**Robotic wide-field patrol telescope, 0.5 m f/1**

**Who and why**
- A university observatory at 32° south wants to survey the sky every clear night with nobody on site.
- One telescope is needed (1 a year).

**What it must carry**
- An optical set, already ordered: a spherical mirror (760 mm across, radius 1,000 mm, 135 kg) and three corrector lenses (560 mm across, 66.5 kg together, 500 mm clear). The corrector sits at the mirror's centre of curvature, and the focus lies about 500 mm from the mirror.
- A CCD camera: 90 mm across, 75 mm long, 1.4 kg, 385 × 576 pixels of 22 µm. It sheds 24 W into liquid. Allow 1 kg more for later additions.

**Targets**
- Reach: hour angle ±80°, declination 70° south to 55° north.
- Any target reached within 80 s.
- Stars stay within one pixel during a 3-minute exposure.
- Focus blur stays under one pixel while the air cools by 10 K.
- Camera and filter can be changed with the corrector left in place.

**Site**
- Level concrete floor, good for 3.5 t in all.
- 4.2 m of headroom. The hoist lifts 1.5 t.
- −5 to 35 °C, with dew and dust. The optics must stay dark and dry inside.

**Power and safety**
- A separate cabinet supplies the mount with 48 V, 24 V and 5 V DC. The limit is 500 W.
- Emergency stop to ISO 13850, with both axes at rest within 1°.
- Each axis can be locked while parts are off.

**Cost**
- €150,000 for mechanics, drives and wiring, without optics, camera or cabinet. No tooling that only this telescope would pay for.

**Design reasoning**

**What one pixel and 80 seconds ask for**

A pixel covers 22 µm / 497 mm = 9.1 arcsec. At f/1 the blur is as wide as the focus error, so focus must hold to 22 µm. The longest slew is 160°. At 2.3°/s it takes 70 s, and the 125° of declination (Dec) take 54 s.

I estimate 1,090 kg for the tube, 830 kg for the part that carries it and 1,035 kg for the base, about 3.0 t in all. The 1,920 kg that turn weigh 18.8 kN: 16.0 kN square to the polar axis and 10.0 kN along it.

**Carrying a one-tonne tube**

| Mount | At the brief's limits | Verdict |
|---|---|---|
| Altitude-azimuth | At 45° altitude near the meridian the field turns 18 arcsec/s. In 3 minutes that moves the detector's corner 120 µm | Needs a rotator in the beam; out |
| Tube beside the polar axis | With a base of 1,035 kg, a counterweight as heavy as the tube leaves under 300 kg of the 3.5 t for both axes | Out |
| Overhung fork | The tail sweeps 0.88 m, so the tube hangs at least 0.9 m out: 9.1 kN × 0.9 m = 8.2 kN m on the polar shaft | Out |
| Yoke between two bearings | Bearings 2,670 mm apart; 8 kN × 134 mm = 1.1 kN m on the longer stub | Chosen |

The yoke hides the pole, but the brief stops at 70° south. Each stub is 60 mm where it enters its block: 1.1 kN m / 21.2 cm³ = 52 MPa in C45. The low spherical roller bearing takes the thrust, and the high one floats.

**Heights that follow from the tail**

The tail and its trim studs sweep 880 mm about the Dec axis. A truss under the yoke frame passes below them, with its tray at 945 mm. The fork floor lies 1,025 mm from the polar axis, and the widest parts of the frame sweep 993 mm. This puts the Dec axis 2,250 mm above the floor. The fan bracket at the mouth then rises to about 3.65 m.

**Right ascension (RA): a roller on a one-metre rim**

Taking 0.75 m as the radius of gyration, the inertia is 1,920 × 0.75² = 1,080 kg m². Reaching 0.040 rad/s in 1 s takes 43 N m.

A metre-wide worm wheel would be costly for one machine, and its tooth errors would show in the tracking. A 50 mm roller on a 1,000 mm disc gives 20:1 with no teeth. Alone it would need a 15 N m motor for 300 N m. A 100:1 strain-wave reducer brings that within a 0.5 N m motor, which turns at 767 rpm in a slew.

Nine disc springs push with 9.8 kN, and the lever passes on 9.8 × 135/220 = 6.0 kN. With dry friction of 0.10 to 0.14 the rim grips with 300 to 420 N m. The motor current is therefore limited to 300 N m, with 220 N m continuous. Felt wipers clean the track. The encoder sits on the axis, so a slip does not lose the position.

**Declination: a worm that holds**

With its upper sections off, the tube is far out of balance, so this axis gets a worm. One start on 160 teeth, behind a 50:1 reducer, makes 8,000:1, and the motor turns at 3,067 rpm. At an estimated 28% efficiency it could give 0.5 × 8,000 × 0.28 = 1,120 N m. The current limit keeps this to 600 N m peak, 300 N m continuous.

The upper sections are about 300 kg at 0.64 m. Without them the tube pulls with 300 × 9.81 × 0.64 = 1.9 kN m, and a well-greased worm might let it go. The motor therefore has a brake that springs shut without power. Its 0.5 N m hold 0.5 × 8,000 = 4.0 kN m, even with no friction in the gears. RA has the same motor.

A torque motor on a separate gear pair adds 12 × 112/40 = 34 N m at stall, always one way. That keeps one flank loaded, provided the balance is finer. One trim plate is worth 1.58 kg × 9.81 × 0.80 m = 12 N m, so it can be.

At RA 80°, 10.7 kN × cos 32° × sin 80° = 8.9 kN runs along the Dec axis and takes about half of that off one bearing. The pair is preloaded with 7 kN so that it stays tight.

**Mirror, corrector and a camera in the beam**

Three pads and six counterweighted levers each carry a ninth of the mirror, 147 N. Four side pads, two fixed and two sprung, hold it in the plane of its centre of mass.

The camera hangs from a four-vane spider whose 124 mm hub hides (124/500)² = 6% of the aperture. Three 730 mm titanium rods set the spacing. I estimate a drift of 1.5 µm/K. Steel rods would add 730 × 3.4 × 10⁻⁶ = 2.5 µm/K, or 40 µm in all over 10 K.

The ram runs in preloaded ball guides. Its motor must lift about 5 kg against a spring that rises from 40 N to 46 N at the top of the travel, 95 N in all, and gives 120 N. The camera slides into a dovetail through a side hatch, and each filter has its own slide.

**Making one, with next to no tooling**

Castings would need patterns for a single set, so the structure is cut plate.

| Pieces | Material | Process and what it asks |
|---|---|---|
| Base, fork, frame | S235 | Cut, rolled, welded; seats faced afterwards, so they carry spare thickness |
| Tube shells and flanges | S235 | Rolled and seam welded; flanges doweled |
| Tube's rear dish | S235 | Floor and ledge cut from 5 mm plate, two bands rolled; welded all round |
| Stubs, trunnions | C45 | Turned; bearing seats ground |
| Bearing housings | S235 | Milled; bores ground in one holding |
| Disc rim; roller | 450 HB wear steel; 100Cr6 | Cut and ground; turned, hardened, ground with a crown |
| Worm | 450 HB wear steel | Thread cut in steel hard as sold, then lapped: no quench moves it and no thread grinding is paid for |
| Worm wheel | Phosphor bronze | Single-tooth fly cutter set to the worm's size, fed past the wheel along the worm's line |
| Preload gears; case | C45; aluminium 6061 | Hobbed; milled |
| Lens cell; spacers | Aluminium 5052; 6061 | Rolled, welded, faced; cut and skimmed |
| Spacing rods | Titanium grade 2 | Sawn, tapped |

Motors, strain-wave gear sets, bearings, encoders, seals and the focus stepper are bought.

**Leads that cross two axes**

Dec and tube leads run through the frame and hang as one loop beside the disc; a second loop joins tube and frame. They end at a keyed socket on the foot. Two 6 mm hoses carry the camera's heat away and end at two unions there.

**Building it up and getting back in**

1. Level the base on three jacks.
2. Lower in the frame with its disc and bearings, lock RA with its stow bolt, then fit the RA drive.
3. Lower in the lower tube with its mirror, and lock Dec with a taper bolt before the hoist lets go.
4. Fit the Dec drive. With the tube plumb, add spider, middle section, upper tube, focuser and corrector.
5. Slide in the camera, connect, trim, and back out both stow bolts.

The heaviest lift is the base, about 1,035 kg. Skirt panels come off one by one to square the detector. The mirror's collimating screws are reached through plugged holes in the rear cover.

**Check against the brief**

- Quantity, one: met.
- No tooling of its own: met. A spun rear dish would need a mandrel made for it, so the dish is welded from flat plate and rolled bands. A hob would have to match the worm's 52 mm pitch diameter, so the worm wheel is cut with a single tooth, set to the worm's size in a plain bar.
- Optics and camera: met; all have seats. The focus drive has 25 N in hand with the extra 1 kg.
- Reach: met. Switches trip at ±82° in RA, and at 71° south and 55.5° north. The fan bracket would meet the disc near 58° north, so there is little to gain there.
- 80 s: met by rating, 70 s plus ramps; settling to be tested.
- One pixel in 3 minutes: to be tested. The encoders read 0.12 arcsec in RA and 0.04 in Dec.
- Focus over 10 K: to be tested; estimate 15 µm.
- Camera and filter change: met, through the hatch. Camera, flattener and shutter are about 115 mm high together, the opening 148 mm.
- Headroom: met in use, 3.65 m. Room for the hoist's hook over the highest lift is to be tested.
- Floor load and hoist: 3.0 t and 1,035 kg by estimate; to be weighed.
- Dark and dry: to be tested. Joints are taped or sealed, the tube breathes through a dryer, and heaters and a fan keep off dew.
- −5 to 35 °C: not shown. The drag of cold grease in both drives, and the fits of bearings and lens cell at both ends of the range, have to be worked out.
- Power: met without a brake on the RA disc, 390 W rated, 20 W of it for the brakes of the two motors; that the disc brake's coil stays within the other 110 W is to be checked.
- Emergency stop: to be tested. At full grip RA stops in ½ × 1,080 × 0.040² / 300 rad = 0.17°, but shorted motors brake less as they slow, and their brakes have to finish the stop. The sum leaves out the brakes' delay and the armatures, which hold most of the energy, on Dec above all. Before release the run-on of both axes has to be worked out with them, and so has the circuit's performance level under ISO 13850.
- Locking: met, one stow bolt on each axis, if RA's M24 is ordered in class 8.8. A pull of 2.0 kN m at 0.446 m bends it with 4.5 kN × 67 mm / 820 mm³ = 370 MPa, and it yields at 660. Dec's, with 1.9 kN m at 0.288 m, sees 6.6 kN × 19 mm / 476 mm³ = 263 MPa; hardened and tempered 42CrMo4 bears at least 650.
- €150,000: not costed; pieces and bought parts have to be priced before release. Welded plate, the roller drive and the lapped worm serve it.

Weak spots: at a friction of 0.10 the roller has no margin over its current limit, and a greasy track has less. The grip has to be measured on the finished track, and the limit set under it. The worm holds by itself only while its friction stays above about 0.07; beyond that the tube relies on the motor's brake, and until the Dec drive is fitted on the taper bolt alone. The RA motor's brake holds no more than the roller grips, 300 N m at a friction of 0.10. With the tube's upper sections off, the frame can pull with 300 × 9.81 × 0.80 × cos 32° = 2.0 kN m. Hence the stow bolts whenever parts come off.

A forgotten bolt could still let the frame swing onto a fitter. Holding RA safely without its bolt is missed: before release its disc must get a brake that springs shut without power. The caliper's size, its bracket and its coil have to be worked out, and whether its jaw fits the 25 mm between disc and frame. The model doesn't have this brake.

design.py (build123d, millimetres) builds the pieces and their assembly, and ends with product, the parts list, where each made piece names the folder of its shop programs. Its other words: bodies: what moves as one, the first standing still; joins: how the copies of a body hold; joints: a tree, each at 0 in the pose drawn; stops: copies that meet at the end of a range; couples: gears, screws, belts and cables; springs: their two ends; cables: drawn only; order: each copy with the way it comes from, and how far; show: about six seconds of the product at work; stands: false if it is held, hung or bolted down; mounted: what a wall, door or bench holds; yearly: how many are made in a year; spec: the ratings, loads, sizes and flows of such a product; drives: what moves each axis; tools: tool points with their payload; unit: two parts of one bought reducer or screw; tolerances: datums, sizes and fits that matter, by piece. Part 1 of 6:

FILE: design.py
"""Automated Patrol Telescope: a 0.5 m f/1 Baker-Nunn camera on an equatorial yoke, with a CCD at its focus."""

import math
from functools import cache

from build123d import *


# ---- Axes. Mount sizes are x across, y up the polar axis, z square to the frame, from the middle of the Dec axis.
LATITUDE = 32
DEC_HEIGHT = 2250
RA_Z = -165
RA_RANGE = 80
DEC_SOUTH, DEC_NORTH = 70, 55
DEC_TRIPS, DEC_STOPS = (-71, 55.5), (-73, 56.5)  # south and north: where the limit switches trip, and where the tube meets its buffers
FOCUS_RANGE = 2

# ---- Foot, from the floor
SOLE_Z, SOLE_T, SOLE_HALF, SOLE_FRONT, SOLE_BACK = 150, 16, 400, -840, 1200
DECK_Z, DECK_T, DECK_HALF, DECK_FRONT, DECK_BACK = 440, 12, 330, -690, 1110
FOOT_T = 8
JACK_X, JACK_Y, REAR_JACK_Y = 795, -250, 1270
OUTRIGGER_HALF, OUTRIGGER_TIP_X, OUTRIGGER_TIP_Z = 75, 730, 260
JACK_PAD, JACK_POST_D, JACK_POST_H, JACK_BOSS_D, JACK_BOSS_H = 260, 140, 84, 110, 55
JACKS = [(JACK_X, JACK_Y), (-JACK_X, JACK_Y), (0, REAR_JACK_Y)]
SOCKETS = [(y, 150) for y in (-600, -450)]  # on the foot's side: along it, and up its slope
SOCKET_CUT, SOCKET_FIX = (64, 35), [(x, y) for x in (-41.5, 41.5) for y in (-16, 16)]  # heavy-duty connector housing, size 10 B
HOSE_PORTS = [(x, 150) for x in (250, 290)]  # on the foot's front: across it, and up its slope
UNION_D, UNION_HEAD, UNION_L = 16, 10, 22  # a bulkhead union in each, with a coupling on either end

# ---- Fork
FORK_T, WRAP_T = 10, 8
PAD_T, PAD_FACING = 23, 2  # the pads of all four bearings and both stub blocks, and what is faced off them after welding
ARM_TOP, ARM_HALF, ARM_TIP, FORK_TAPER = -300, 105, 130, 6.5
LOW_ARM, HIGH_ARM, FORK_FLOOR, FORK_CORNER = -1305, 1270, -1190, 340
LOW_KNEE, HIGH_KNEE = (-1570, -855, 300), (1560, -1210, 540)
FORK_FRONT, FORK_BACK = -670, 1090  # where it stands on the deck
DIAPHRAGM_Y = (-200, 500)
STOP_Z, STOP_BOX, STOP_FIX = 105, 68, [(-20, -27), (20, 27)]  # stop button, down from the arm's tip
CLIPS, CLIP_ANGLES = [(-1490, -770), (-1290, -1090), (-1425, -1190), (-1390, -345), (-900, -1240)], (15, 50, 30, 180, 270)
RA_STOP_R, RA_STOP_ANGLE, RA_SWITCH_X, LUG_GAP = 220, 98, 62, 8  # the switches trip at 82 degrees, the buffers meet at 85
SWITCH_GAP, SWITCH_NUT_T = 2, 4  # half the reach of an M12 inductive switch

# ---- Frame and truss
FRAME_TOP, FRAME_BOTTOM, FRAME_T, FRAME_WALL = -215, -445, 8, 5
FRAME_X, FRAME_Y, FRAME_R, FRAME_W = 850, 1220, 580, 160
FRAME_MID_X, FRAME_MID_Y = FRAME_X - FRAME_W / 2, FRAME_Y - FRAME_W / 2
FRAME_CABLE_D = 50
FRAME_INLETS = [(FRAME_MID_X, 200), (-FRAME_MID_X, -640), (430, -1114)]
FRAME_OUTLETS = [(215, -1100), (FRAME_MID_X, 230)]
LEAD_CLIP, HOSE_CLIP, BUNDLE_CLIP = (320, -1150), (320, -1100), (248, -1175)  # on and under the frame
WALL_CLIP, TERMINALS, SPARE_ROD = (205, -345), (790, 300), (800, 720)  # on the west wall, and on top of the frame
NAME_PLATE_ANGLE, NAME_PLATE_SPAN, NAME_PLATE_Z, NAME_PLATE_H = 67, 3.5, -388, 76  # round the frame's two low corners
STOP_POST_T, STOP_POST_W, DEC_BUFFER = 25, 60, 40
TRAY_Z, TRAY_T, TRAY_X, TRAY_Y = -945, 10, 465, 720
STRUT, STRUT_WALL, STRUT_RUN, POST_RUN = 60, 3, 580, 360
END_STRUT, SIDE_STRUT = (70, FRAME_MID_Y, -55.5), (780, 105, 129.5)  # head of the strut, and its bearing in plan
KEEL_W, KEEL_H, KEEL_WALL, KEEL_MITRE = 130, 100, 8, 40
STEPS, STEP_W, STEP_H, STEP_T = [(575, -1020), (762, -700), (FRAME_MID_X, -380)], 160, 55, 5
TRIM_X, TRIM_Y, TRIM_D, TRIM_T, TRIM_LUG_T = 880, (-245, 600), 225, 24, 20
BALANCE_PLATE, BALANCE_X, BALANCE_SCREWS = (150, 1150, 25), 345, (-450, 450)
PEDESTAL, PEDESTAL_WALL = (250, 150), 8
BLOCK_L, BLOCK_HALF, BLOCK_BODY, BLOCK_H, BLOCK_FOOT, BLOCK_SLOPE = 145, 115, 60, 102, 25, 40
BLOCK_BOLTS = [(x, y) for x in (-90, 90) for y in (-35, -115)]
BLOCK_PINS, SEAT_RISE = [(x, -75) for x in (-90, 90)], 3  # each block stands dowelled on a machined seat, proud of the frame
TAIL_D, TAIL_L, TAIL_PIN, TAIL_GRIP = 60, 80, 40, 0.02

# ---- Main bearings: spherical roller bearing 22214, lock nut KMK14, seal 80 x 100 x 10
BORE, OUTER, WIDTH, SHOULDER_D, SEAL_D = 70, 125, 31, 80, 100
HOUSING_R, HOUSING_L, HOUSING_DROP, HOUSING_FOOT, HOUSING_HALF, HOUSING_WAIST = 88, 100, 111, 30, 114, 70
SHIM_T = 1  # chosen at assembly: squares the axes, and sets the worm in its mesh
BEARING_AT, FLOAT, SEAT_GRIP = 34, 3, 0.01
CAP_GAP = 0.2  # over a locating bearing the cap stands so far off its housing, so that its screws clamp the outer ring
HOUSING_BOLT_X, HOUSING_BOLT_Z = 100, (22, 78)
CAP_BOLT_R, CAP_T, CAP_BOSS = 75, 16, 25
CAP_ROOM_R, CAP_ROOM, STUB_SEAL_D, STUB_SEAL_T = 48, 13, 35, 7  # room for spent grease, and the seal 20 x 35 x 7 that keeps it off the encoder
STUB_SEAL_SEAT = CAP_ROOM + STUB_SEAL_T + 0.5
ENCODER_D, ENCODER_L, ENCODER_BOLT_R, STUB_D = 96, 58, 55, 20
DEC_HOUSING_X = 720

# ---- Friction disc and its drive
DISC_R, RIM_IN, RIM_T, RIM_Y, WEB_R, WEB_T = 500, 330, 25, -1245, 405, 15
RIM_BOLT_R, RIM_BOLTS, HUB_BOLT_R, HUB_R, SPIGOT_D = 363, 18, 72, 90, 100
ROLLER_D, ROLLER_ANGLE, ROLLER_Y = 50, 52, -1276
ROLLER_NOSE, ROLLER_NECK, ROLLER_CROWN = -34, -3, 1000  # crowned, so that it stays off its edges as the lever twists
CARTRIDGE_L, CARTRIDGE_NOSE, CARTRIDGE_D, CARTRIDGE_BOLT_R = 110, 80, 116, 49
LEVER_AT, LEVER_T, LEVER_PIVOT, LEVER_SPRING, LEVER_SPRING_Z, LEVER_HALF, DRIVE_BRACKET_T = 5, 54, 220, 85, 20, 30, 25
PIVOT_D, PIVOT_BUSH_D, CLEVIS_GAP, CLEVIS_HALF, CLEVIS_CHEEK_T, CLEVIS_WEB_T = 20, 23, 1.7, 40, 20, 25  # the lever swings on two flanged bushes between bracket and cheek
STOW_AT, STOW_D, STOW_L, STOW_PARKED = (150, 105), 25, 140, 4  # an M24 bolt in the bracket, run into the rim, locks RA before the roller is released, a part comes off or anyone climbs on
ROLLER_SPRING, ROLLER_PACKS = (1.75, 0.26), (3, 3)  # DIN 2093 A 31.5, thickness and pressed cone (0.7 when free): three packs of three give 9.8 kN
PICKUP_D, PICKUP_ANGLE, PICKUP_Y, PICKUP_ARM_T, TYRE = 100, 43, -1312, 8, 4
PICKUP_FIX = [(-25, -130), (-25, -170)]
WIPER_RISE, WIPER_Z, WIPER_W, WIPER_T, FELT_T = 10, -318, 22, 8, 10

# ---- Drive unit of both axes, from the face that carries it: strain wave cup set size 20, taper bearings 30206
TAPER_BORE, TAPER_OD, TAPER_T, TAPER_SHOULDER = 30, 62, 17.25, 40
TAPER_SEAT = TAPER_BORE / 2 + SEAT_GRIP
SPIGOT_L, HUB_FOOT, HUB_TOP, HUB_BORE, HUB_PIN = 6, 3.5, 22, 20, 4.5
WORM_CAP_SPIGOT = 5.5
CUP_OD, CUP_W, CUP_BOLT_R, CUP_DEPTH, CUP_PD, CUP_BORE, CUP_OUT_R, CUP_BOSS_T, CUP_HUB_TOP = 70, 7.5, 31, 21.3, 50.8, 16, 12, 4.3, 12.2
CUP_SEAT = HUB_TOP + CUP_DEPTH
REDUCER_D, REDUCER_L, REDUCER_BOLT_R, REDUCER_MOUTH = 110, 62, 46, 76
MOTOR_D, MOTOR_AT, MOTOR_BOLT_R, MOTOR_PILOT, MOTOR_BAND, MOTOR_L, TACHO_END, MOTOR_END = 214, 80, 99, 60, 36, 66, 130, 172
RA_REDUCER, DEC_REDUCER = 100, 50

# ---- Dec worm gear and preload gear
WORM_MODULE, WHEEL_TEETH, WORM_PD = 4, 160, 52
WORM_HELIX = math.degrees(math.asin(WORM_MODULE / WORM_PD))
WORM_LEAD, WORM_HALF, WORM_LEAN = math.pi * WORM_MODULE / math.cos(math.radians(WORM_HELIX)), 50, 18
WHEEL_R = WORM_MODULE * WHEEL_TEETH / 2 / math.cos(math.radians(WORM_HELIX))
WORM_CENTRES, WHEEL_RIM_R = WHEEL_R + WORM_PD / 2, WHEEL_R + 1.2 * WORM_MODULE
THROAT_R, HOB_R = WORM_PD / 2 - WORM_MODULE, WORM_PD / 2 + 1.25 * WORM_MODULE  # tips and roots wrap the worm, and the flanks touch it along lines: 100 MPa at 300 N m, 140 at 600
WHEEL_W, WHEEL_IN, WHEEL_BOLT_R, WHEEL_BOLTS, WHEEL_CENTRE_R, WHEEL_SPOKE, WHEEL_BACKLASH = 25, 270, 288, 12, 305, 30, 0.2
WORM_BLOCK, WORM_BLOCK_L, WORM_LOW, WORM_HIGH, WORM_PLATE_T = 78, 60, -185, 250, 16
WORM_SEAT_HALF, WORM_SEAT_EDGE = WORM_BLOCK / 2 + 2, -WORM_BLOCK / 2 - 7  # both blocks stand on one seat, faced into their bracket after welding
WORM_BLOCK_BOLTS = [(-29, -28), (29, -46)]
WORM_COVER_T, WORM_COVER_REACH, WORM_COVER_FIX = 2, 65, (32, -40)
WORM_FELT = (30, 60, 12)  # spreads the grease of a nipple on the worm
# An M20 bolt on the frame holds the tube while it is out of balance: its taper seats in a bush of the wheel, its nut is locked, and the worm is set to the middle of its backlash.
DEC_STOW_ANGLE, DEC_STOWS = 210, (0, -LATITUDE)  # where it stands, and the two Decs that it locks: square to the frame, and plumb, to hoist the tube's sections
DEC_STOW_L, DEC_STOW_PARKED, DEC_STOW_RELIEF, STOW_LUG_T = 70, 4, 5, 20
NOSE_D, NOSE_L, NOSE_TAPER, NOSE_DRAW, STOW_BUSH_D, STOW_BUSH_GRIP = 16, 12, 0.1, 1, 22, 0.05  # 1 in 10; it seats 1 short of its shoulder
GUARD_R, GUARD_IN, GUARD_T, GUARD_SIDE_T, GUARD_W, GUARD_FROM, GUARD_SPAN, GUARD_FEET = 340, 310, 3, 6, 44, -13, 188, (-190, 300)
PRELOAD_MODULE, PRELOAD_TEETH, PINION_TEETH, GEAR_T, PINION_T, GEAR_BACKLASH = 2, 112, 40, 15, 17, 0.1
PRELOAD_CENTRES = PRELOAD_MODULE * (PRELOAD_TEETH + PINION_TEETH) / 2
CASE_FROM, CASE_TO, CASE_BACK, CASE_R, CASE_LOBE, CASE_LEG = 611, 672, 14, 126, 64, 215
TORQUE_BOLT_R, TORQUE_PILOT, TORQUE_L = 55, 88, 50
FLAG_R, FLAG_W, FLAG_T, FLAG_SLOT = 102, 18, 6, 5  # one end of the flag trips the north switch, the other the south one; it is set in its slots
FLAG_FROM, FLAG_SPAN = 180 - DEC_TRIPS[0], 180 + DEC_TRIPS[0] - DEC_TRIPS[1]
CASE_PLUG_D = 16  # two plugged holes in the case lie over the flag's screws when the tube stands at its north trip

# ---- Tube
TRUNNION_X, TRUNNION_R, TRUNNION_T, TRUNNION_BOLT_R, TRUNNION_PILOT = 603, 100, 14, 80, 90
WHEEL_X = TRUNNION_X + TRUNNION_T + GEAR_T + WHEEL_W / 2
BOSS_HALF, BOSS_TOP, BOSS_BOTTOM, BOSS_T, BOSS_WALL = 120, 200, -165, 16, 8
BOSS_FACING = 4  # both trunnion plates are faced and bored in line after welding
TUBE_R, CONE_BOTTOM, CONE_TOP, CONE_TOP_R, CONE_T, RING_T = 585, -180, 235, 520, 6, 16
MIDDLE_R, MIDDLE_T, MIDDLE_FLANGE_T, MIDDLE_TOP, MIDDLE_BOLT_R, MIDDLE_BOLT_START = 430, 5, 20, 545, 485, 22
MIDDLE_BOTTOM = CONE_TOP + RING_T
UPPER_R, UPPER_TOP_R, UPPER_TOP, UPPER_T, UPPER_RING_T, UPPER_IN, UPPER_BOLT_R = 470, 410, 897, 3, 12, 400, 450
UPPER_RIM_R, EYE_R, EYE_START, MOUTH_SCREW_R, MOUTH_SCREW_ANGLE = 413, 397, -67, 402, -20
EYE_ROD, EYE_BEND, EYE_LEG = 10, 24, 36  # three welded loops lift the upper tube
JACKING_R, JACKING_START, JACKING_L = 460, 3, 100  # three screws that lift the middle section off its dowels
DOWEL_L, DOWEL_START = 24, 152  # two dowels in each of the tube's four flange joints, reamed once the corrector is centred on the mirror
MOUTH_R, MOUTH_T, MOUTH_TOP, LIP_T = 378, 2.5, 1150, 10
COVER_T, COVER_KNEE, COVER_LAP, COVER_STEP, COVER_BOTTOM, COVER_STEP_R = 5, -545, 25, -600, -680, 500
SKIRT_PANELS, SKIRT_SEAM, SKIRT_GAP, SKIRT_SCREW_IN = 4, -35, 0.1, 3  # degrees; the panels come off one by one, and bare the cell screws
TAPE_W, TAPE_T, TAPE_GAP = 15, 3, 2  # closed-cell tape under skirt, hatch and port, drawn free, shuts out damp, dust and light, and leaves the tube to breathe through its dryer
PILLAR_R, PILLAR_D = 425, 40  # three pillars on the cell carry the dish
TUBE_WEIGHT_D, TUBE_WEIGHT_T, TUBE_WEIGHT_Y = 500, 25, 90  # balances the corrector, the box and the fan
TUBE_TRIM_Y, TUBE_TRIM_D, TUBE_TRIM_T, TUBE_TRIMS = 370, 180, 8, 3  # each of two studs takes up to ten plates of 5.8 N m: 58 N m either way about Dec
PORT_ANGLE, PORT_Z, PORT_D, DRYER_ANGLE, DRYER_Z, GLAND_ANGLE, GLAND_Z, MOUTH_LEAD_ANGLE = -50, 375, 120, 12, 486, -102, 330, -127
HOSE_ANGLE, CONE_CLIP_ANGLE, CONE_CLIP_Z = -78, -72, (200, -15)
HATCH_ANGLE, HATCH_SPAN, HATCH_Z, HATCH_H = 90, 34, 292, 148  # the camera and its filter slide straight in and out through it

# ---- Optics and their supports
APERTURE, MIRROR_D, MIRROR_CURVE, MIRROR_HOLE, MIRROR_VERTEX, MIRROR_T, MIRROR_LAND = 500, 760, 1000, 120, -160, 100, 10
MIRROR_BACK = MIRROR_VERTEX - MIRROR_T
MIRROR_EDGE = MIRROR_VERTEX + MIRROR_CURVE - math.sqrt(MIRROR_CURVE**2 - (MIRROR_D / 2 - MIRROR_LAND) ** 2)
CELL_Z, CELL_T, CELL_R, CELL_WALL, CELL_BOLT_R = -280, 25, 510, 8, 545
CELL_FLANGE_Z = CONE_BOTTOM - 2 * RING_T
ROD_R, POST_R, POST_T, POST_W, POST_H, PAD_R, PAD_D = 410, 442, 40, 60, 199.5, 265, 60
PAD_H, PAD_FLOOR, FACING_D, FACING_T, FACING_GRIP, ADJUSTER_L, ACCESS_D = 16, 9, 50, 3, 0.08, 60, 40
MIRROR_MIDDLE, HARD_POSTS, SPRUNG_POSTS = -190, (270, 0), (90, 180)  # four side pads in the plane of the mirror's centre of mass: two on screws, two on springs
SIDE_SPRING, SIDE_PACKS, SIDE_PLAY = (1.25, 0.23), (5, 1), 3  # DIN 2093 B 31.5, cone 0.9 when free: 1.9 kN against the mirror's 1.3
CLIP_T, CLIP_PAD, CLIP_SQUEEZE, CLIP_FIX_Y = 10, (10, 50, 10), 1.5, 18  # each rubber pad is drawn free, half its squeeze into the clip and half into the mirror, which it holds down with about 400 N
LEVER_ANGLES, PAD_ANGLES, ROD_START = (40, 80, 160, 200, 280, 320), (0, 120, 240), 15
MIRROR_LEVER, LEVER_SHORT, LEVER_LONG, LEVER_DROP, WEIGHT_D, WEIGHT_L = 20, 40, 140, 50, 70, 105  # each lever lifts a ninth of the mirror
LENS_D, LENS_LAND_R, LENS_MID, LENS_EDGE, MENISCUS_EDGE, LENS_GAP = 560, 262, MIRROR_VERTEX + MIRROR_CURVE, 41, 27, 19
# The four inner faces are aspheres: each falls from its vertex by a1 p^2 + a2 p^4 + a3 p^6 + a4 p^8, where p = r / LENS_LAND_R; the two outer ones are spheres.
# Indices 1.558 and 1.603. Through filter, flattener and the camera's 1.5 mm window the focus lies on the detector at mid travel,
# with 80 % of a star's light within one pixel over the whole field; focal length 497.
MENISCUS_FIGURE, MIDDLE_FIGURE, MENISCUS_SAG, FLATTENER_SAG = (1.74, 7.99, 0.57, -0.14), (-1.535, 8.301, 0.691, -0.085), 3, 0.45
CUSHION_T, GASKET_T, GASKET_SQUEEZE = 2, 3.5, 1.5  # the glass lies on solid silicone; a ring of silicone sponge, squeezed 30 % by the seated retainer, holds its 0.65 kN with 1.9
LENS_FLANGE_T, RETAINER_T = 13, 8
LENS_HALF = LENS_EDGE / 2 + LENS_GAP + MENISCUS_EDGE
BARREL_T, RETAINER_BOLT_R, LENS_BOLT_R, LENS_FACING = 8, 301, 324, 2
POTTING_T, POTTING_H, LENS_SCREW_Z = 3, 14, 8  # each lens is centred by four screws, and then potted: the barrel never touches the glass
BARREL_R, SPACER_R = LENS_D / 2 + POTTING_T + BARREL_T, LENS_D / 2 + POTTING_T / 2
SPIDER_Z, SPIDER_T, SPIDER_IN, SPIDER_OUT, VANE_T = 455, 20, 385, 423, 4
SPIDER_CLIP_R, SPIDER_CLIP_ANGLES = 400, (15, 60, 110, 150)  # either way from the hatch: the camera's leads and hoses run round under the ring, outside the beam
TILT_L, TILT_HEAD, TILT_RELIEF, TILT_LIFT = 50, 12, 4, 5  # each rod stands on a hollow M24 x 1.5 screw: a twelfth of a turn tilts the detector 0.2 mrad, and the 4 either way give 6
HUB_FACING = 1  # the hub is faced and bored square to its ring after welding
SPIDER_HUB_D, SPIDER_HUB_Z, SPIDER_HUB_L, FOCUS_D, FOCUS_BOLT_R, FOCUS_FLANGE, FOCUS_PLATE_T = 124, 420, 100, 94, 54.5, 12, 5  # the focuser lifts out through the hub
FOCUS_SPRING_D, FOCUS_SPRING_WIRE, FOCUS_SPRING_FREE = 27, 2, 35  # 40 N keep the lead screw on one flank
RAM_D, RAM_Z, RAM_L, RAM_FLANGE, RAM_PIN_Z, RAM_SLOT_W, BUSH_D, BUSH_L = 50, 405, 105, 18, 470, 6.03, 62, 25
RAM_PRELOAD, BUSH_PLAY = 0.006, 0.06  # on the diameter: in its two ball guides, and round their sleeves, which are bonded in, as a press would alter that preload
CAMERA_D, CAMERA_L, CAMERA_PLUG_Z, CAMERA_HOSE_Z = 90, 75, 20, (42, 62)
# Camera, flattener and shutter are built up on the bench. A shoe on the camera's back slides into a dovetail in the ram, where it hangs by itself, up to its closed end;
# a thumb screw, which stays in the ram, wedges it against the far flank and so against the ram's face.
DOVETAIL_W, DOVETAIL_DEEP, DOVETAIL_ANGLE, DOVETAIL_RUN, DOVETAIL_PLAY = 40, 10.5, 60, 18, 0.2
CAMERA_SHOE_T, CAMERA_CLAMP_X, CAMERA_CLAMP_L, CAMERA_SCREW_SINK, CAMERA_SLOT_L, CAMERA_SLOT_W = 10, 14, 40, 5.5, 2, 4.05
CAMERA_FIX, CAMERA_PINS, FRONT_FIX = [(0, y) for y in (-22, 22)], [(0, y) for y in (-10, 10)], [(x, y) for x in (-36, 36) for y in (-13, 13)]
FLATTENER_CELL_T, FLATTENER_LIP, FILTER_CELL_T, SHUTTER_T, SHUTTER_D, FILTER_D = 16, 3, 6, 10, 55, 50
SLIDE_W, SLIDE_PLAY, SLIDE_TAIL, SLIDE_TAIL_W, DETENT_DEEP = 58, 0.1, 72, 24, 0.5  # each filter has a slide of its own, which a ball plunger keeps in
FLATTENER_T, FILTER_T, GLASS_SINK = 6, 3, 0.1

# ---- Fittings on the tube
BOX_W, BOX_H, BOX_D, BOX_T, BOX_Y, BOX_Z = 280, 250, 60, 1.5, -562, 100
BOX_FIX_X, BOX_FIX_Z, SADDLE_T = 100, 80, 12
BOX_GLANDS = [(-105, 1), (-60, 1), (70, 1), (70, -1)]  # across, and top or bottom
BOARD, BOARD_T, BOARD_R, BOARD_HOLES, BOARD_LIFT = (120, 90), 1.6, 3, [(x, y) for x in (-55, 0, 55) for y in (-40, 40)], 10
BOARD_PLUGS = {"supply": (32, 0), "bus": (42, 180), "camera": (26, 180), "shutter": (11, 180), "stepper": (-14, 180), "encoder": (-35, 180), "dew": (2, 270)}  # along its edge, and that edge's angle
FAN_BRACKET_W, FAN_BRACKET_H, FAN_BRACKET_Y, FAN_BRACKET_T, FAN_LEAN = 350, 215, -400, 2, 20  # it leans in from the top of the mouth
FAN_FOOT_W, FAN_FOOT_H, FAN_SHOE_Z = 290, 45, 1122
BEZEL_W, BEZEL_FROM, BEZEL_T = 22, 35, 1.5
FAN_D, FAN_X, FAN_UP, FAN_L, FAN_BOLT_R = 130, 75, 125, 38, 74

PITCH = {3: 0.5, 4: 0.7, 5: 0.8, 6: 1, 8: 1.25, 10: 1.5, 12: 1.75, 16: 2, 20: 2.5, 24: 3}
TAP_DRILL = {3: 2.5, 4: 3.3, 5: 4.2, 6: 5, 8: 6.8, 10: 8.5, 12: 10.2, 16: 14, 20: 17.5, 24: 21}
CLEAR = {3: 3.4, 4: 4.5, 5: 5.5, 6: 6.6, 8: 9, 10: 11, 12: 13.5, 16: 17.5, 20: 22, 24: 26}
UP, DOWN = (Align.CENTER, Align.CENTER, Align.MIN), (Align.CENTER, Align.CENTER, Align.MAX)
FLIP = Rot(180, 0, 0)


def sin(degrees):
    return math.sin(math.radians(degrees))


def cos(degrees):
    return math.cos(math.radians(degrees))


def tan(degrees):
    return math.tan(math.radians(degrees))


def frame(origin, z, x):
    return Location(Plane(origin, x_dir=x, z_dir=z))


def ring_of(r, count, z=0, start=0):
    return [Rot(0, 0, start + 360 * k / count) * Pos(r, 0, z) for k in range(count)]


def spots(points, z=0):
    return [Pos(x, y, z) for x, y in points]


def each(base, places):
    return [base * at for at in places]


def lift(z):
    return Pos(0, 0, z)


def under(places):
    return [at * FLIP for at in places]


def radial(r, angle, z):
    """On a wall of radius r, facing out."""
    return Rot(0, 0, angle) * frame((r, 0, z), (1, 0, 0), (0, 1, 0))


def outline(corners):
    """A face through corners (x, y), or (x, y, radius); a negative radius is a chamfer."""
    points, edges, ends = [Vector(*c[:2]) for c in corners], [], []
    for k, corner in enumerate(corners):
        here, size = points[k], corner[2] if len(corner) > 2 else 0
        back, on = (points[k - 1] - here).normalized(), (points[(k + 1) % len(points)] - here).normalized()
        half = back.get_angle(on) / 2
        reach = size / tan(half) if size > 0 else -size
        ends.append((here + back * reach, here + on * reach, size > 0 and here + (back + on).normalized() * (size / sin(half) - size)))
    for k, (start, end, middle) in enumerate(ends):
        if (start - ends[k - 1][1]).length > 1e-6:
            edges.append(Edge.make_line(ends[k - 1][1], start))
        if (end - start).length > 1e-6:
            edges.append(Edge.make_three_point_arc(start, middle, end) if middle else Edge.make_line(start, end))
    return Face(Wire(edges))


def strip(path, t):
    """Section of a bent sheet: one face follows the path, the other lies t to its left."""
    points, other = [Vector(*p[:2]) for p in path], []
    ways = [(b - a).normalized() for a, b in zip(points, points[1:])]
    for k, point in enumerate(path):
        before, after = ways[max(k - 1, 0)], ways[min(k, len(ways) - 1)]
        left = Vector(-before.Y - after.Y, before.X + after.X) / (1 + before.dot(after))
        moved = points[k] + left * t
        other.append((moved.X, moved.Y, point[2] - math.copysign(t, before.cross(after).Z)) if len(point) > 2 else (moved.X, moved.Y))
    return outline([*path, *other[::-1]])


def oblong(x0, y0, x1, y1, r=0):
    return outline([(x0, y0, r), (x1, y0, r), (x1, y1, r), (x0, y1, r)])


def pad(face, t, z=0, mode=Mode.ADD):
    extrude(Pos(0, 0, z) * face, t, dir=(0, 0, 1), mode=mode)


def turn(corners, arc=360, mode=Mode.ADD):
    """Revolves a section of corners (r, z) about Z."""
    revolve(Plane.XZ * outline(corners), Axis.Z, arc, mode=mode)


def annulus(inner, outer, t, z=0, arc=360, mode=Mode.ADD):
    turn([(inner, z), (outer, z), (outer, z + t), (inner, z + t)], arc, mode)


def drill(places, d, depth):
    with Locations(*places):
        Cylinder(d / 2, depth, align=DOWN, mode=Mode.SUBTRACT)


def tap(places, size, depth, blind=True):
    drill(places, size, depth)
    if blind:
        drill(places, TAP_DRILL[size], depth + 2 * PITCH[size])


def ream(places, d, depth, tight=False):
    """H7 for a dowel that slides in, 0.02 under for one that is driven in."""
    drill(places, d - 0.02 * tight, depth)


def countersink(places, d, size):
    with Locations(*places):
        Cone(d / 2, d / 2 + size, size, align=DOWN, mode=Mode.SUBTRACT)


def gear_face(module, teeth, backlash):
    """Involute teeth, 20 degrees, with a gap on the X axis."""
    pitch_r, pressure = module * teeth / 2, math.radians(20)
    base_r, edges = pitch_r * math.cos(pressure), []

    def flank(r, gap, side):
        roll = math.acos(min(base_r / r, 1))
        half = (math.pi / 2 / teeth + backlash / 2 / pitch_r) - (math.tan(pressure) - pressure) + (math.tan(roll) - roll)
        angle = 2 * math.pi * gap / teeth + side * half
        return Vector(r * math.cos(angle), r * math.sin(angle))

    root, tip = pitch_r - 1.25 * module, pitch_r + module
    for k in range(teeth):
        edges += [Edge.make_three_point_arc(flank(tip, k, -1), flank(pitch_r, k, -1), flank(root, k, -1)), Edge.make_line(flank(root, k, -1), flank(root, k, 1)),
                  Edge.make_three_point_arc(flank(root, k, 1), flank(pitch_r, k, 1), flank(tip, k, 1)), Edge.make_line(flank(tip, k, 1), flank(tip, k + 1, -1))]
    return Face(Wire(edges))


MOUNT = Pos(0, 0, DEC_HEIGHT) * Rot(LATITUDE, 0, 0)


# ================================================================ Foot
FOOT_RISE = DECK_Z - DECK_T - SOLE_Z - SOLE_T
SIDE_LEAN = math.degrees(math.atan2(SOLE_HALF - DECK_HALF, FOOT_RISE))
FRONT_LEAN = math.degrees(math.atan2(DECK_FRONT - SOLE_FRONT, FOOT_RISE))
BACK_LEAN = math.degrees(math.atan2(SOLE_BACK - DECK_BACK, FOOT_RISE))
OUTRIGGER_ROOT = (DECK_HALF + 20 * tan(SIDE_LEAN) + FOOT_T / cos(SIDE_LEAN), DECK_Z - DECK_T - 20)
OUTRIGGER_SLOPE = math.degrees(math.atan2(OUTRIGGER_ROOT[1] - OUTRIGGER_TIP_Z, OUTRIGGER_TIP_X - OUTRIGGER_ROOT[0]))


def make_foot_sole():
    edge, wing, tip = SOLE_HALF + 20, OUTRIGGER_HALF + 20, JACK_X + 75
    right = [(edge, SOLE_FRONT - 20, 20), (edge, JACK_Y - wing, 20), (tip, JACK_Y - wing, 60), (tip, JACK_Y + wing, 60), (edge, JACK_Y + wing, 20),
             (edge, SOLE_BACK + 20, 20), (140, SOLE_BACK + 20, 20), (80, REAR_JACK_Y + 75, 40)]
    with BuildPart() as p:
        pad(outline(right + [(-x, y, r) for x, y, r in right[::-1]]), SOLE_T)
        for y in (-700, 250):  # hand holes
            pad(oblong(-270, y, 270, y + 800, 100), SOLE_T, mode=Mode.SUBTRACT)
        drill(spots(JACKS, SOLE_T), CLEAR[24] + 4, SOLE_T)
    return p.part


def make_foot_deck():
    with BuildPart() as p:
        pad(oblong(-DECK_HALF, DECK_FRONT, DECK_HALF, DECK_BACK), DECK_T)
        drill(spots([(0, y) for y in (-450, 150, 800)], DECK_T), 200, DECK_T)  # vents and cable ways
    return p.part


def make_foot_side():
    high, (wide, tall) = FOOT_RISE / cos(SIDE_LEAN), SOCKET_CUT
    with BuildPart() as p:
        pad(outline([(SOLE_FRONT, 0), (SOLE_BACK, 0), (DECK_BACK, high), (DECK_FRONT, high)]), FOOT_T)
        for y, up in SOCKETS:
            pad(oblong(y - wide / 2, up - tall / 2, y + wide / 2, up + tall / 2, 3), FOOT_T, mode=Mode.SUBTRACT)
            tap(spots([(y + a, up + b) for a, b in SOCKET_FIX], FOOT_T), 4, FOOT_T, False)
    return p.part


def foot_end(lean, ports=()):
    with BuildPart() as p:
        pad(outline([(-SOLE_HALF, 0), (SOLE_HALF, 0), (DECK_HALF, FOOT_RISE / cos(lean)), (-DECK_HALF, FOOT_RISE / cos(lean))]), FOOT_T)
        if ports:
            drill(spots(ports, FOOT_T), UNION_D + 0.5, FOOT_T)
    return p.part


def make_foot_front():
    return foot_end(FRONT_LEAN, HOSE_PORTS)


def make_foot_back():
    return foot_end(BACK_LEAN)


def make_foot_apron():
    with BuildPart() as p:
        pad(outline([(-SOLE_HALF, 8, 10), (SOLE_HALF, 8, 10), (SOLE_HALF, SOLE_Z), (-SOLE_HALF, SOLE_Z)]), SOLE_T)
    return p.part


def make_outrigger_web():
    floor = SOLE_Z + SOLE_T
    with BuildPart() as p:
        pad(outline([(SOLE_HALF + FOOT_T / cos(SIDE_LEAN), floor, -10), (OUTRIGGER_TIP_X, floor), (OUTRIGGER_TIP_X, OUTRIGGER_TIP_Z), OUTRIGGER_ROOT]), DECK_T)
    return p.part


def make_outrigger_top():
    with BuildPart() as p:
        pad(oblong(0, -OUTRIGGER_HALF - 8, (OUTRIGGER_TIP_X - OUTRIGGER_ROOT[0]) / cos(OUTRIGGER_SLOPE), OUTRIGGER_HALF + 8), FOOT_T)
    return p.part


def make_jack_pad():
    with BuildPart() as p:
        pad(oblong(-JACK_PAD / 2, -JACK_PAD / 2, JACK_PAD / 2, JACK_PAD / 2, 20), SOLE_T)
        drill(ring_of(135, 4, SOLE_T, 45), CLEAR[24], SOLE_T)  # M24 anchors of the pier
    return p.part


def make_jack_post():
    with BuildPart() as p:
        turn([(0, 0), (JACK_POST_D / 2, 0, -1), (JACK_POST_D / 2, JACK_POST_H, -4), (0, JACK_POST_H)])
        tap([Pos(0, 0, JACK_POST_H)], 24, 45)
    return p.part


def make_jack_boss():
    with BuildPart() as p:
        turn([(15, 0), (JACK_BOSS_D / 2, 0, -1), (JACK_BOSS_D / 2, JACK_BOSS_H, -4), (15, JACK_BOSS_H)])
    return p.part


# ================================================================ Fork
def from_floor(y, z):
    """Mount y, z of a point given from the floor."""
    return y * cos(LATITUDE) + (z - DEC_HEIGHT) * sin(LATITUDE), (z - DEC_HEIGHT) * cos(LATITUDE) - y * sin(LATITUDE)


def fork_half(z):
    return ARM_HALF + (ARM_TOP - z) * tan(FORK_TAPER)


def on_side(y, z):
    return y, (z - ARM_TOP) / cos(FORK_TAPER)


THROAT = [(HIGH_ARM, ARM_TOP), (HIGH_ARM, FORK_FLOOR, FORK_CORNER), (LOW_ARM, FORK_FLOOR, FORK_CORNER), (LOW_ARM, ARM_TOP)]
FRONT_LINE = [(LOW_ARM - ARM_TIP, ARM_TOP), LOW_KNEE, from_floor(FORK_FRONT, DECK_Z)]
BACK_LINE = [from_floor(FORK_BACK, DECK_Z), HIGH_KNEE, (HIGH_ARM + ARM_TIP, ARM_TOP)]
ARM_LEAN = math.degrees(math.atan2(LOW_ARM - ARM_TIP - LOW_KNEE[0], ARM_TOP - LOW_KNEE[1]))
ACROSS = frame((0, 0, 0), (1, 0, 0), (0, 1, 0))  # a sketch of y and z, drawn out along x
STOP_FACE = Pos(0, *FRONT_LINE[0]) * Rot(90 - ARM_LEAN, 0, 0) * Pos(0, -STOP_Z, 0)
WIPER_FIX = [frame((x, LOW_ARM, WIPER_Z), (0, 1, 0), (1, 0, 0)) for x in (-60, 60)]
RA_SWITCH_Z = RA_Z - math.sqrt(RA_STOP_R**2 - RA_SWITCH_X**2)
RA_SWITCHES = [frame((x, HIGH_ARM, RA_SWITCH_Z), (0, -1, 0), (1, 0, 0)) for x in (-RA_SWITCH_X, RA_SWITCH_X)]


def make_fork_side():
    line = [*THROAT, *FRONT_LINE[:2], from_floor(FORK_FRONT, DECK_Z + 1), from_floor(FORK_BACK, DECK_Z + 1), *BACK_LINE[1:]]
    with BuildPart() as p:
        pad(outline([(*on_side(*c[:2]), *c[2:]) for c in line]), FORK_T)
        tap(spots([on_side(*c) for c in CLIPS], FORK_T), 5, FORK_T, False)
    return p.part


def wrap(path):
    """A strip between the fork's two sides, trimmed to their taper."""
    low, inset = -2300, FORK_T / cos(FORK_TAPER) + 0.1
    extrude(ACROSS * strip(path, WRAP_T), 400, both=True)
    between = outline([(inset - ARM_HALF, ARM_TOP), (inset - fork_half(low), low), (fork_half(low) - inset, low), (ARM_HALF - inset, ARM_TOP)])
    extrude(Plane.XZ * between, 2000, both=True, mode=Mode.INTERSECT)


def make_fork_throat():
    with BuildPart() as p:
        wrap(THROAT)
        tap(WIPER_FIX, 6, WRAP_T, False)
        drill(RA_SWITCHES, 12, WRAP_T)  # M12 x 1 for the limit switches
    return p.part


def make_fork_front():
    with BuildPart() as p:
        wrap(FRONT_LINE)
        tap([STOP_FACE * at for at in spots(STOP_FIX)], 4, WRAP_T, False)
    return p.part


def make_fork_back():
    with BuildPart() as p:
        wrap(BACK_LINE)
    return p.part


def diaphragm(y):
    top = DEC_HEIGHT + (FORK_FLOOR - WRAP_T + y * sin(LATITUDE)) / cos(LATITUDE) - 0.05
    wide, narrow = (fork_half(from_floor(y, z)[1]) - FORK_T / cos(FORK_TAPER) - 0.05 for z in (DECK_Z, top))
    with BuildPart() as p:
        pad(outline([(-wide, DECK_Z, -20), (wide, DECK_Z, -20), (narrow, top, -20), (-narrow, top, -20)]), WRAP_T)
        drill([Pos(0, (DECK_Z + top) / 2, WRAP_T)], 160, WRAP_T)
    return p.part


def make_low_diaphragm():
    return diaphragm(DIAPHRAGM_Y[0])


def make_high_diaphragm():
    return diaphragm(DIAPHRAGM_Y[1])


def housing_seat(x, y0, y1):
    """A plate that takes a bearing housing, which runs toward -y."""
    with BuildPart() as p:
        pad(oblong(-x, y0, x, y1, 6), PAD_T)
        tap(spots([(s * HOUSING_BOLT_X, -t) for s in (-1, 1) for t in HOUSING_BOLT_Z], PAD_T), 12, PAD_T, False)
        ream(spots([(s * HOUSING_BOLT_X, -HOUSING_L / 2) for s in (-1, 1)], PAD_T), 10, PAD_T)
    return p.part


def make_arm_pad():
    return housing_seat(HOUSING_HALF + 4, -ARM_TIP - 5, 0)


def make_pedestal_top():
    return housing_seat(PEDESTAL[0] / 2 + 8, 2 - HOUSING_L / 2 - PEDESTAL[1] / 2, PEDESTAL[1] / 2 - HOUSING_L / 2 - 2)


def make_buffer_block():
    with BuildPart() as p:
        Box(60, 40, 40, align=UP)
        tap([radial(30, a, 25) for a in (0, 180)], 6, 20)
    return p.part


# ================================================================ Frame
FRAME_CLEAR = FRAME_TOP - FRAME_BOTTOM - 2 * FRAME_T
BLOCK_ENDS = [Rot(0, 0, a) * Pos(0, FRAME_Y, FRAME_TOP + SEAT_RISE) for a in (0, 180)]
TERMINAL_FIX = [(x, 0) for x in (-25, 25)]
WALL_CLIP_AT = frame((FRAME_X, *WALL_CLIP), (1, 0, 0), (0, 1, 0))
GUARD_X = WHEEL_X + GUARD_W / 2
GUARD_FIX = [(-GUARD_X - 52, y) for y in GUARD_FEET]


def block_seat(more=0):
    return oblong(-BLOCK_HALF - 10 - more, -140 - more, BLOCK_HALF + 10 + more, more - 15, 10 + more)


def frame_ring():
    pad(oblong(-FRAME_X, -FRAME_Y, FRAME_X, FRAME_Y, FRAME_R), FRAME_T)
    pad(oblong(FRAME_W - FRAME_X, FRAME_W - FRAME_Y, FRAME_X - FRAME_W, FRAME_Y - FRAME_W, FRAME_R - FRAME_W), FRAME_T, mode=Mode.SUBTRACT)


def make_frame_top():
    with BuildPart() as p:
        frame_ring()
        for end in BLOCK_ENDS:
            pad(end * block_seat(0.2), FRAME_T, -FRAME_TOP - SEAT_RISE, Mode.SUBTRACT)
        drill(spots(FRAME_INLETS, FRAME_T), FRAME_CABLE_D, FRAME_T)
        drill(spots([(-FRAME_MID_X, 0), (FRAME_MID_X, 0)], FRAME_T), 15, FRAME_T)  # vents of the pedestals
        tap(spots(GUARD_FIX, FRAME_T), 8, FRAME_T, False)
        tap(spots([LEAD_CLIP, HOSE_CLIP], FRAME_T), 5, FRAME_T, False)
        tap([Pos(*TERMINALS, 0) * at for at in spots(TERMINAL_FIX, FRAME_T)], 4, FRAME_T, False)
        tap(spots([SPARE_ROD], FRAME_T), 20, FRAME_T, False)
    return p.part


def make_frame_bottom():
    with BuildPart() as p:
        frame_ring()
        drill(spots(FRAME_OUTLETS, FRAME_T), FRAME_CABLE_D, FRAME_T)
        tap(spots([BUNDLE_CLIP], FRAME_T), 5, FRAME_T, False)
    return p.part


def frame_wall(inset):
    """Half a wall, from the middle of one end to the middle of the other."""
    x, y, r = FRAME_X - inset, FRAME_Y - inset, FRAME_R - inset
    with BuildPart() as p:
        pad(strip([(0.05, -y), (x, -y, r), (x, y, r), (0.05, y)], FRAME_WALL), FRAME_CLEAR)
    return p.part


def make_frame_outer_wall():
    with BuildPart() as p:
        add(frame_wall(0))
        tap([Pos(0, 0, -FRAME_BOTTOM - FRAME_T) * WALL_CLIP_AT], 5, FRAME_WALL, False)  # a clip on the west side, a vent on the east
    return p.part


def make_frame_inner_wall():
    return frame_wall(FRAME_W - FRAME_WALL)


def make_frame_rib():
    half = FRAME_W / 2 - FRAME_WALL - 0.3
    with BuildPart() as p:
        pad(oblong(-half, -FRAME_CLEAR / 2, half, FRAME_CLEAR / 2, -12), FRAME_T)
        drill([Pos(0, 0, FRAME_T)], 90, FRAME_T)
    return p.part


def make_frame_nut_plate():  # let into the frame's top
    with BuildPart() as p:
        pad(block_seat(), PAD_T)
        tap(spots(BLOCK_BOLTS, PAD_T), 16, PAD_T, False)
        ream(spots(BLOCK_PINS, PAD_T), 10, PAD_T)
    return p.part


def make_name_plate():
    with BuildPart() as p:
        annulus(FRAME_R + 0.05, FRAME_R + 1.05, NAME_PLATE_H, arc=NAME_PLATE_SPAN)
    return p.part


def strut(run):
    """Box tube along Z, both ends mitred to lie flat on frame and tray."""
    drop = FRAME_BOTTOM - TRAY_Z
    length, skew = math.hypot(run, drop), STRUT * run / drop
    with BuildPart() as p:
        pad(oblong(-STRUT / 2, -STRUT / 2, STRUT / 2, STRUT / 2, 2 * STRUT_WALL), length + 2 * skew, -skew)
        pad(oblong(STRUT_WALL - STRUT / 2, STRUT_WALL - STRUT / 2, STRUT / 2 - STRUT_WALL, STRUT / 2 - STRUT_WALL, STRUT_WALL), length + 2 * skew, -skew, Mode.SUBTRACT)
        extrude(Plane.XZ * outline([(-STRUT, -skew), (STRUT, skew), (STRUT, length + skew), (-STRUT, length - skew)]), STRUT, both=True, mode=Mode.INTERSECT)
        drill([radial(STRUT / 2, 90, length - 80)], 5.5, STRUT_WALL)  # vent
    return p.part


def make_truss_brace():
    return strut(STRUT_RUN)


def make_truss_post():
    return strut(POST_RUN)


def make_truss_tray():
    with BuildPart() as p:
        pad(oblong(-TRAY_X, -TRAY_Y, TRAY_X, TRAY_Y, 10), TRAY_T)
        tap(spots([(BALANCE_X, y) for y in BALANCE_SCREWS], TRAY_T), 10, TRAY_T, False)
    return p.part


def make_truss_keel():
    """Channel along X, its back on z = 0."""
    half, w = TRAY_Y - 20, KEEL_W / 2
    with BuildPart() as p:
        extrude(ACROSS * outline([(-w, 0), (w, 0), (w, KEEL_H), (w - KEEL_WALL, KEEL_H), (w - KEEL_WALL, KEEL_WALL), (KEEL_WALL - w, KEEL_WALL), (KEEL_WALL - w, KEEL_H), (-w, KEEL_H)]), half, both=True)
        extrude(Plane.XZ * outline([(-half, 0), (half, 0), (half - KEEL_H * tan(KEEL_MITRE), KEEL_H), (KEEL_H * tan(KEEL_MITRE) - half, KEEL_H)]), KEEL_W, both=True, mode=Mode.INTERSECT)
    return p.part


def make_balance_plate():
    w, length, t = BALANCE_PLATE
    with BuildPart() as p:
        pad(oblong(-w / 2, -length / 2, w / 2, length / 2, 15), t)
        drill(spots([(0, y) for y in BALANCE_SCREWS], t), CLEAR[10], t)
    return p.part


def make_frame_step():
    with BuildPart() as p:
        extrude(ACROSS * strip([(-45, 0), (0, 0, 2 * STEP_T + 1), (0, STEP_H)], STEP_T), STEP_W / 2, both=True)
        fillet(p.edges().filter_by(Axis.Y).group_by(Axis.Z)[-1], 20)
    return p.part


def make_trim_lug():
    with BuildPart() as p:
        pad(outline([(-85, -35, 5), (35, -35, 34), (35, 35, 34), (-85, 35, 5)]), TRIM_LUG_T)
        tap([Pos(0, 0, TRIM_LUG_T)], 20, TRIM_LUG_T, False)
    return p.part


def make_trim_weight():
    with BuildPart() as p:
        turn([(11, 0), (TRIM_D / 2, 0, 6), (TRIM_D / 2, TRIM_T, 6), (11, TRIM_T)])
    return p.part


def make_pedestal():
    (w, h), t = PEDESTAL, PEDESTAL_WALL
    with BuildPart() as p:
        pad(oblong(-w / 2, -h / 2, w / 2, h / 2, 2 * t), -HOUSING_DROP - SHIM_T - PAD_T - FRAME_TOP)
        pad(oblong(t - w / 2, t - h / 2, w / 2 - t, h / 2 - t, t), -FRAME_TOP, mode=Mode.SUBTRACT)
    return p.part


def make_stop_lug():
    nose, reach = RA_Z - RA_STOP_R * cos(RA_STOP_ANGLE) - FRAME_TOP, HIGH_ARM - FRAME_Y - LUG_GAP
    with BuildPart() as p:
        pad(outline([(-110, 0), (-10, 0), (-10, nose, 10), (reach, nose), (reach, nose + 25, 5), (-50, nose + 25, 20)]), 20)
    return p.part


# Where each Dec buffer stands: the rim of the upper cone meets it squarely
DEC_BUFFERS = [Rot(stop, 0, 0) * frame((0, side * (UPPER_RIM_R + DEC_BUFFER), UPPER_TOP - UPPER_RING_T / 2), (0, -side, 0), (1, 0, 0)) for stop, side in zip(DEC_STOPS, (1, -1))]
STOP_POST = Pos(-STOP_POST_T / 2, 0, 0) * ACROSS


def stop_post(buffer, side):
    """Stands on the frame's inner wall; x and y are the mount's y and z."""
    wall, seat = side * (FRAME_Y - FRAME_W), STOP_POST.inverse() * buffer
    outer, inner = (tuple((seat * Pos(0, side * s * 28, 0)).position)[:2] for s in (1, -1))
    with BuildPart() as p:
        pad(outline([(wall, FRAME_BOTTOM), (wall, outer[1] - STOP_POST_W), outer, inner, (wall - side * STOP_POST_W, inner[1] - 100, 100), (wall - side * STOP_POST_W, FRAME_BOTTOM, 10)]), STOP_POST_T)
        tap([seat], 8, 26)
    return p.part


def make_south_stop_post():
    return stop_post(DEC_BUFFERS[0], 1)


def make_north_stop_post():
    return stop_post(DEC_BUFFERS[1], -1)


DEC_STOW = (-WHEEL_BOLT_R * cos(DEC_STOW_ANGLE), WHEEL_BOLT_R * sin(DEC_STOW_ANGLE))


def make_stow_lug():
    y, z = DEC_STOW
    with BuildPart() as p:
        pad(outline([(y - 25, FRAME_TOP - 85, 5), (y + 25, FRAME_TOP - 85, 5), (y + 25, z + 25, 20), (y - 25, z + 25, 20)]), STOW_LUG_T)
        tap([Pos(y, z, STOW_LUG_T)], 20, STOW_LUG_T, False)
    return p.part

def stow_bolt_blank():
    tip, root, head = -DEC_STOW_L, TAP_DRILL[20] / 2 - 0.5, HEXAGON[20][0] / 2 / cos(30)
    return [(0, tip), ((NOSE_D - NOSE_TAPER * NOSE_L) / 2, tip, -1), (NOSE_D / 2, tip + NOSE_L), (10, tip + NOSE_L, -1.5), (10, -DEC_STOW_RELIEF), (root, -DEC_STOW_RELIEF), (root, 0),
            (head, 0), (head, HEXAGON[20][1]), (0, HEXAGON[20][1])]


def spanner_flats(across, t):
    """Cuts the round head, from z = 0 up, to a hexagon."""
    with BuildSketch() as waste:
        Circle(across)
        RegularPolygon(across / 2, 6, major_radius=False, mode=Mode.SUBTRACT)
    extrude(waste.sketch, amount=t, mode=Mode.SUBTRACT)


def make_dec_stow_bolt():
    with BuildPart() as p:
        turn(stow_bolt_blank())
        spanner_flats(*HEXAGON[20][:2])
    return p.part


def make_stow_bush():
    mouth, r = (NOSE_D - NOSE_TAPER * NOSE_DRAW) / 2, (STOW_BUSH_D + STOW_BUSH_GRIP) / 2
    with BuildPart() as p:
        turn([(mouth - NOSE_TAPER * WHEEL_W / 2, 0), (r, 0, -0.5), (r, WHEEL_W), (mouth, WHEEL_W, -0.5)])
    return p.part


TAIL_AT = frame((0, 0, RA_Z - FRAME_TOP - SEAT_RISE), (0, 1, 0), (-1, 0, 0))


def make_stub_block():
    with BuildPart() as p:
        pad(oblong(-BLOCK_HALF, -BLOCK_L, BLOCK_HALF, 0, 5), BLOCK_FOOT)
        pad(oblong(-BLOCK_BODY, -BLOCK_L, BLOCK_BODY, 0), BLOCK_H)
        chamfer(p.edges().filter_by(Axis.X).group_by(Axis.Z)[-1].sort_by(Axis.Y)[0], BLOCK_SLOPE)
        drill(spots(BLOCK_BOLTS, BLOCK_FOOT), CLEAR[16], BLOCK_FOOT)
        ream(spots(BLOCK_PINS, BLOCK_FOOT), 10, BLOCK_FOOT, True)
        drill([TAIL_AT], TAIL_D, TAIL_L + 2)
        countersink([TAIL_AT], TAIL_D, 1)
        ream([Pos(0, -TAIL_PIN, BLOCK_H)], 16, BLOCK_H, True)  # cross pin
    return p.part


# ================================================================ Shafts, housings and disc
def journal(housing):
    """Section of a shaft from its shoulder out, for a housing that begins at that height: seat, relief, M70 x 2."""
    at = housing + BEARING_AT
    return [(SHOULDER_D / 2, at, -2), (BORE / 2 + SEAT_GRIP, at), (BORE / 2 + SEAT_GRIP, at + WIDTH - 1), (BORE / 2 - 1.5, at + WIDTH - 1), (BORE / 2 - 1.5, at + WIDTH + 3), (BORE / 2, at + WIDTH + 3), (BORE / 2, at + WIDTH + 18, -1.5), (0, at + WIDTH + 18)]


JOURNAL_END = BEARING_AT + WIDTH + 18
LOW_HOUSING, HIGH_HOUSING, DEC_HOUSING = -LOW_ARM - FRAME_Y, HIGH_ARM - FRAME_Y, DEC_HOUSING_X - TRUNNION_X
HUB_AT = -RIM_Y - FRAME_Y
TAIL = [(0, -TAIL_L), (TAIL_D / 2 + TAIL_GRIP, -TAIL_L, -1.5), (TAIL_D / 2 + TAIL_GRIP, 0), (SHOULDER_D / 2, 0, -0.5)]


def stub_socket(housing):
    drill([Pos(0, 0, housing + JOURNAL_END)], STUB_D, 26)


def make_low_stub_shaft():
    with BuildPart() as p:
        turn([*TAIL, (SHOULDER_D / 2, HUB_AT), (HUB_R, HUB_AT, -1), (HUB_R, HUB_AT + RIM_T, -1), (SPIGOT_D / 2 - 0.02, HUB_AT + RIM_T),
              (SPIGOT_D / 2 - 0.02, HUB_AT + RIM_T + WEB_T - 1, -1), (SHOULDER_D / 2, HUB_AT + RIM_T + WEB_T - 1), *journal(LOW_HOUSING)])
        tap(ring_of(HUB_BOLT_R, 8, HUB_AT + RIM_T, 22.5), 12, RIM_T, False)
        ream(ring_of(HUB_BOLT_R, 1, HUB_AT + RIM_T), 10, RIM_T, True)
        ream([radial(TAIL_D / 2 + 1, 90, -TAIL_PIN)], 16, TAIL_D + 2)
        stub_socket(LOW_HOUSING)
    return p.part


def make_high_stub_shaft():
    with BuildPart() as p:
        turn([*TAIL, *journal(HIGH_HOUSING)])
        ream([radial(TAIL_D / 2 + 1, 90, -TAIL_PIN)], 16, TAIL_D + 2)
    return p.part


def trunnion_holes(z, t, threaded=False, tight=False):
    drill(ring_of(TRUNNION_BOLT_R, 8, z, 22.5), 12 if threaded else CLEAR[12], t)
    ream(ring_of(TRUNNION_BOLT_R, 1, z), 10, t, tight)


def make_trunnion():
    seat = TRUNNION_T + GEAR_T - 1
    with BuildPart() as p:
        turn([(0, -10), (TRUNNION_PILOT / 2 - 0.02, -10, -1), (TRUNNION_PILOT / 2 - 0.02, 0), (TRUNNION_R, 0, -1), (TRUNNION_R, TRUNNION_T, -1),
              (SPIGOT_D / 2 - 0.02, TRUNNION_T), (SPIGOT_D / 2 - 0.02, seat, -1), (SHOULDER_D / 2, seat), *journal(DEC_HOUSING)])
        trunnion_holes(TRUNNION_T, TRUNNION_T, tight=True)
        stub_socket(DEC_HOUSING)
    return p.part


def make_encoder_stub():
    with BuildPart() as p:
        end = HOUSING_L + CAP_BOSS + ENCODER_L + 14 - JOURNAL_END
        turn([(0, -25), (STUB_D / 2 - 0.015, -25, -1), (STUB_D / 2 - 0.015, 0), (STUB_D / 2 + 2, 0), (STUB_D / 2 + 2, 6), (STUB_D / 2 - 0.01, 6), (STUB_D / 2 - 0.01, end, -1), (0, end)])
    return p.part


FOOT_FACE = Pos(0, HOUSING_FOOT - HOUSING_DROP, 0) * Rot(-90, 0, 0)
HOUSING_BOLTS = [FOOT_FACE * Pos(s * HOUSING_BOLT_X, -t, 0) for s in (-1, 1) for t in HOUSING_BOLT_Z]
HOUSING_DOWELS = [FOOT_FACE * Pos(s * HOUSING_BOLT_X, -HOUSING_L / 2, 0) for s in (-1, 1)]
NIPPLE_AT = radial(HOUSING_R, 0, HOUSING_L / 2)
RELIEF_AT = radial(HOUSING_R, 270, CAP_T / 2)  # on the cap, toward the foot


def make_bearing_housing():
    with BuildPart() as p:
        with BuildSketch() as s:
            Circle(HOUSING_R)
            with Locations((0, -HOUSING_DROP)):
                Rectangle(2 * HOUSING_WAIST, HOUSING_DROP, align=(Align.CENTER, Align.MIN))
                Rectangle(2 * HOUSING_HALF, HOUSING_FOOT, align=(Align.CENTER, Align.MIN))
            fillet([v for v in s.vertices() if abs(abs(v.X) - HOUSING_WAIST) < 0.01], 12)
        extrude(amount=HOUSING_L)
        end = Pos(0, 0, HOUSING_L)
        drill([end], SEAL_D, HOUSING_L)
        drill([end], OUTER, HOUSING_L - BEARING_AT + FLOAT)
        countersink([end], OUTER, 1)
        countersink([FLIP], SEAL_D, 1)
        tap(ring_of(CAP_BOLT_R, 4, HOUSING_L, 45) + under(ring_of(CAP_BOLT_R, 4, 0, 45)), 8, 18)
        drill(ring_of(CAP_BOLT_R, 4, HOUSING_L, 45), TAP_DRILL[8], HOUSING_L)
        drill(HOUSING_BOLTS, CLEAR[12], HOUSING_FOOT)
        ream(HOUSING_DOWELS, 10, HOUSING_FOOT, True)
        tap([NIPPLE_AT], 6, 8)
        drill([NIPPLE_AT], TAP_DRILL[6], HOUSING_R - OUTER / 2 + 1)  # grease way
    return p.part


def make_housing_shim():
    with BuildPart() as p:
        pad(oblong(-HOUSING_HALF, -HOUSING_L, HOUSING_HALF, 0, 2), SHIM_T)
        for places, d in ((HOUSING_BOLTS, CLEAR[12]), (HOUSING_DOWELS, CLEAR[10])):
            drill([Pos(0, 0, SHIM_T) * FOOT_FACE.inverse() * at for at in places], d, SHIM_T)
    return p.part
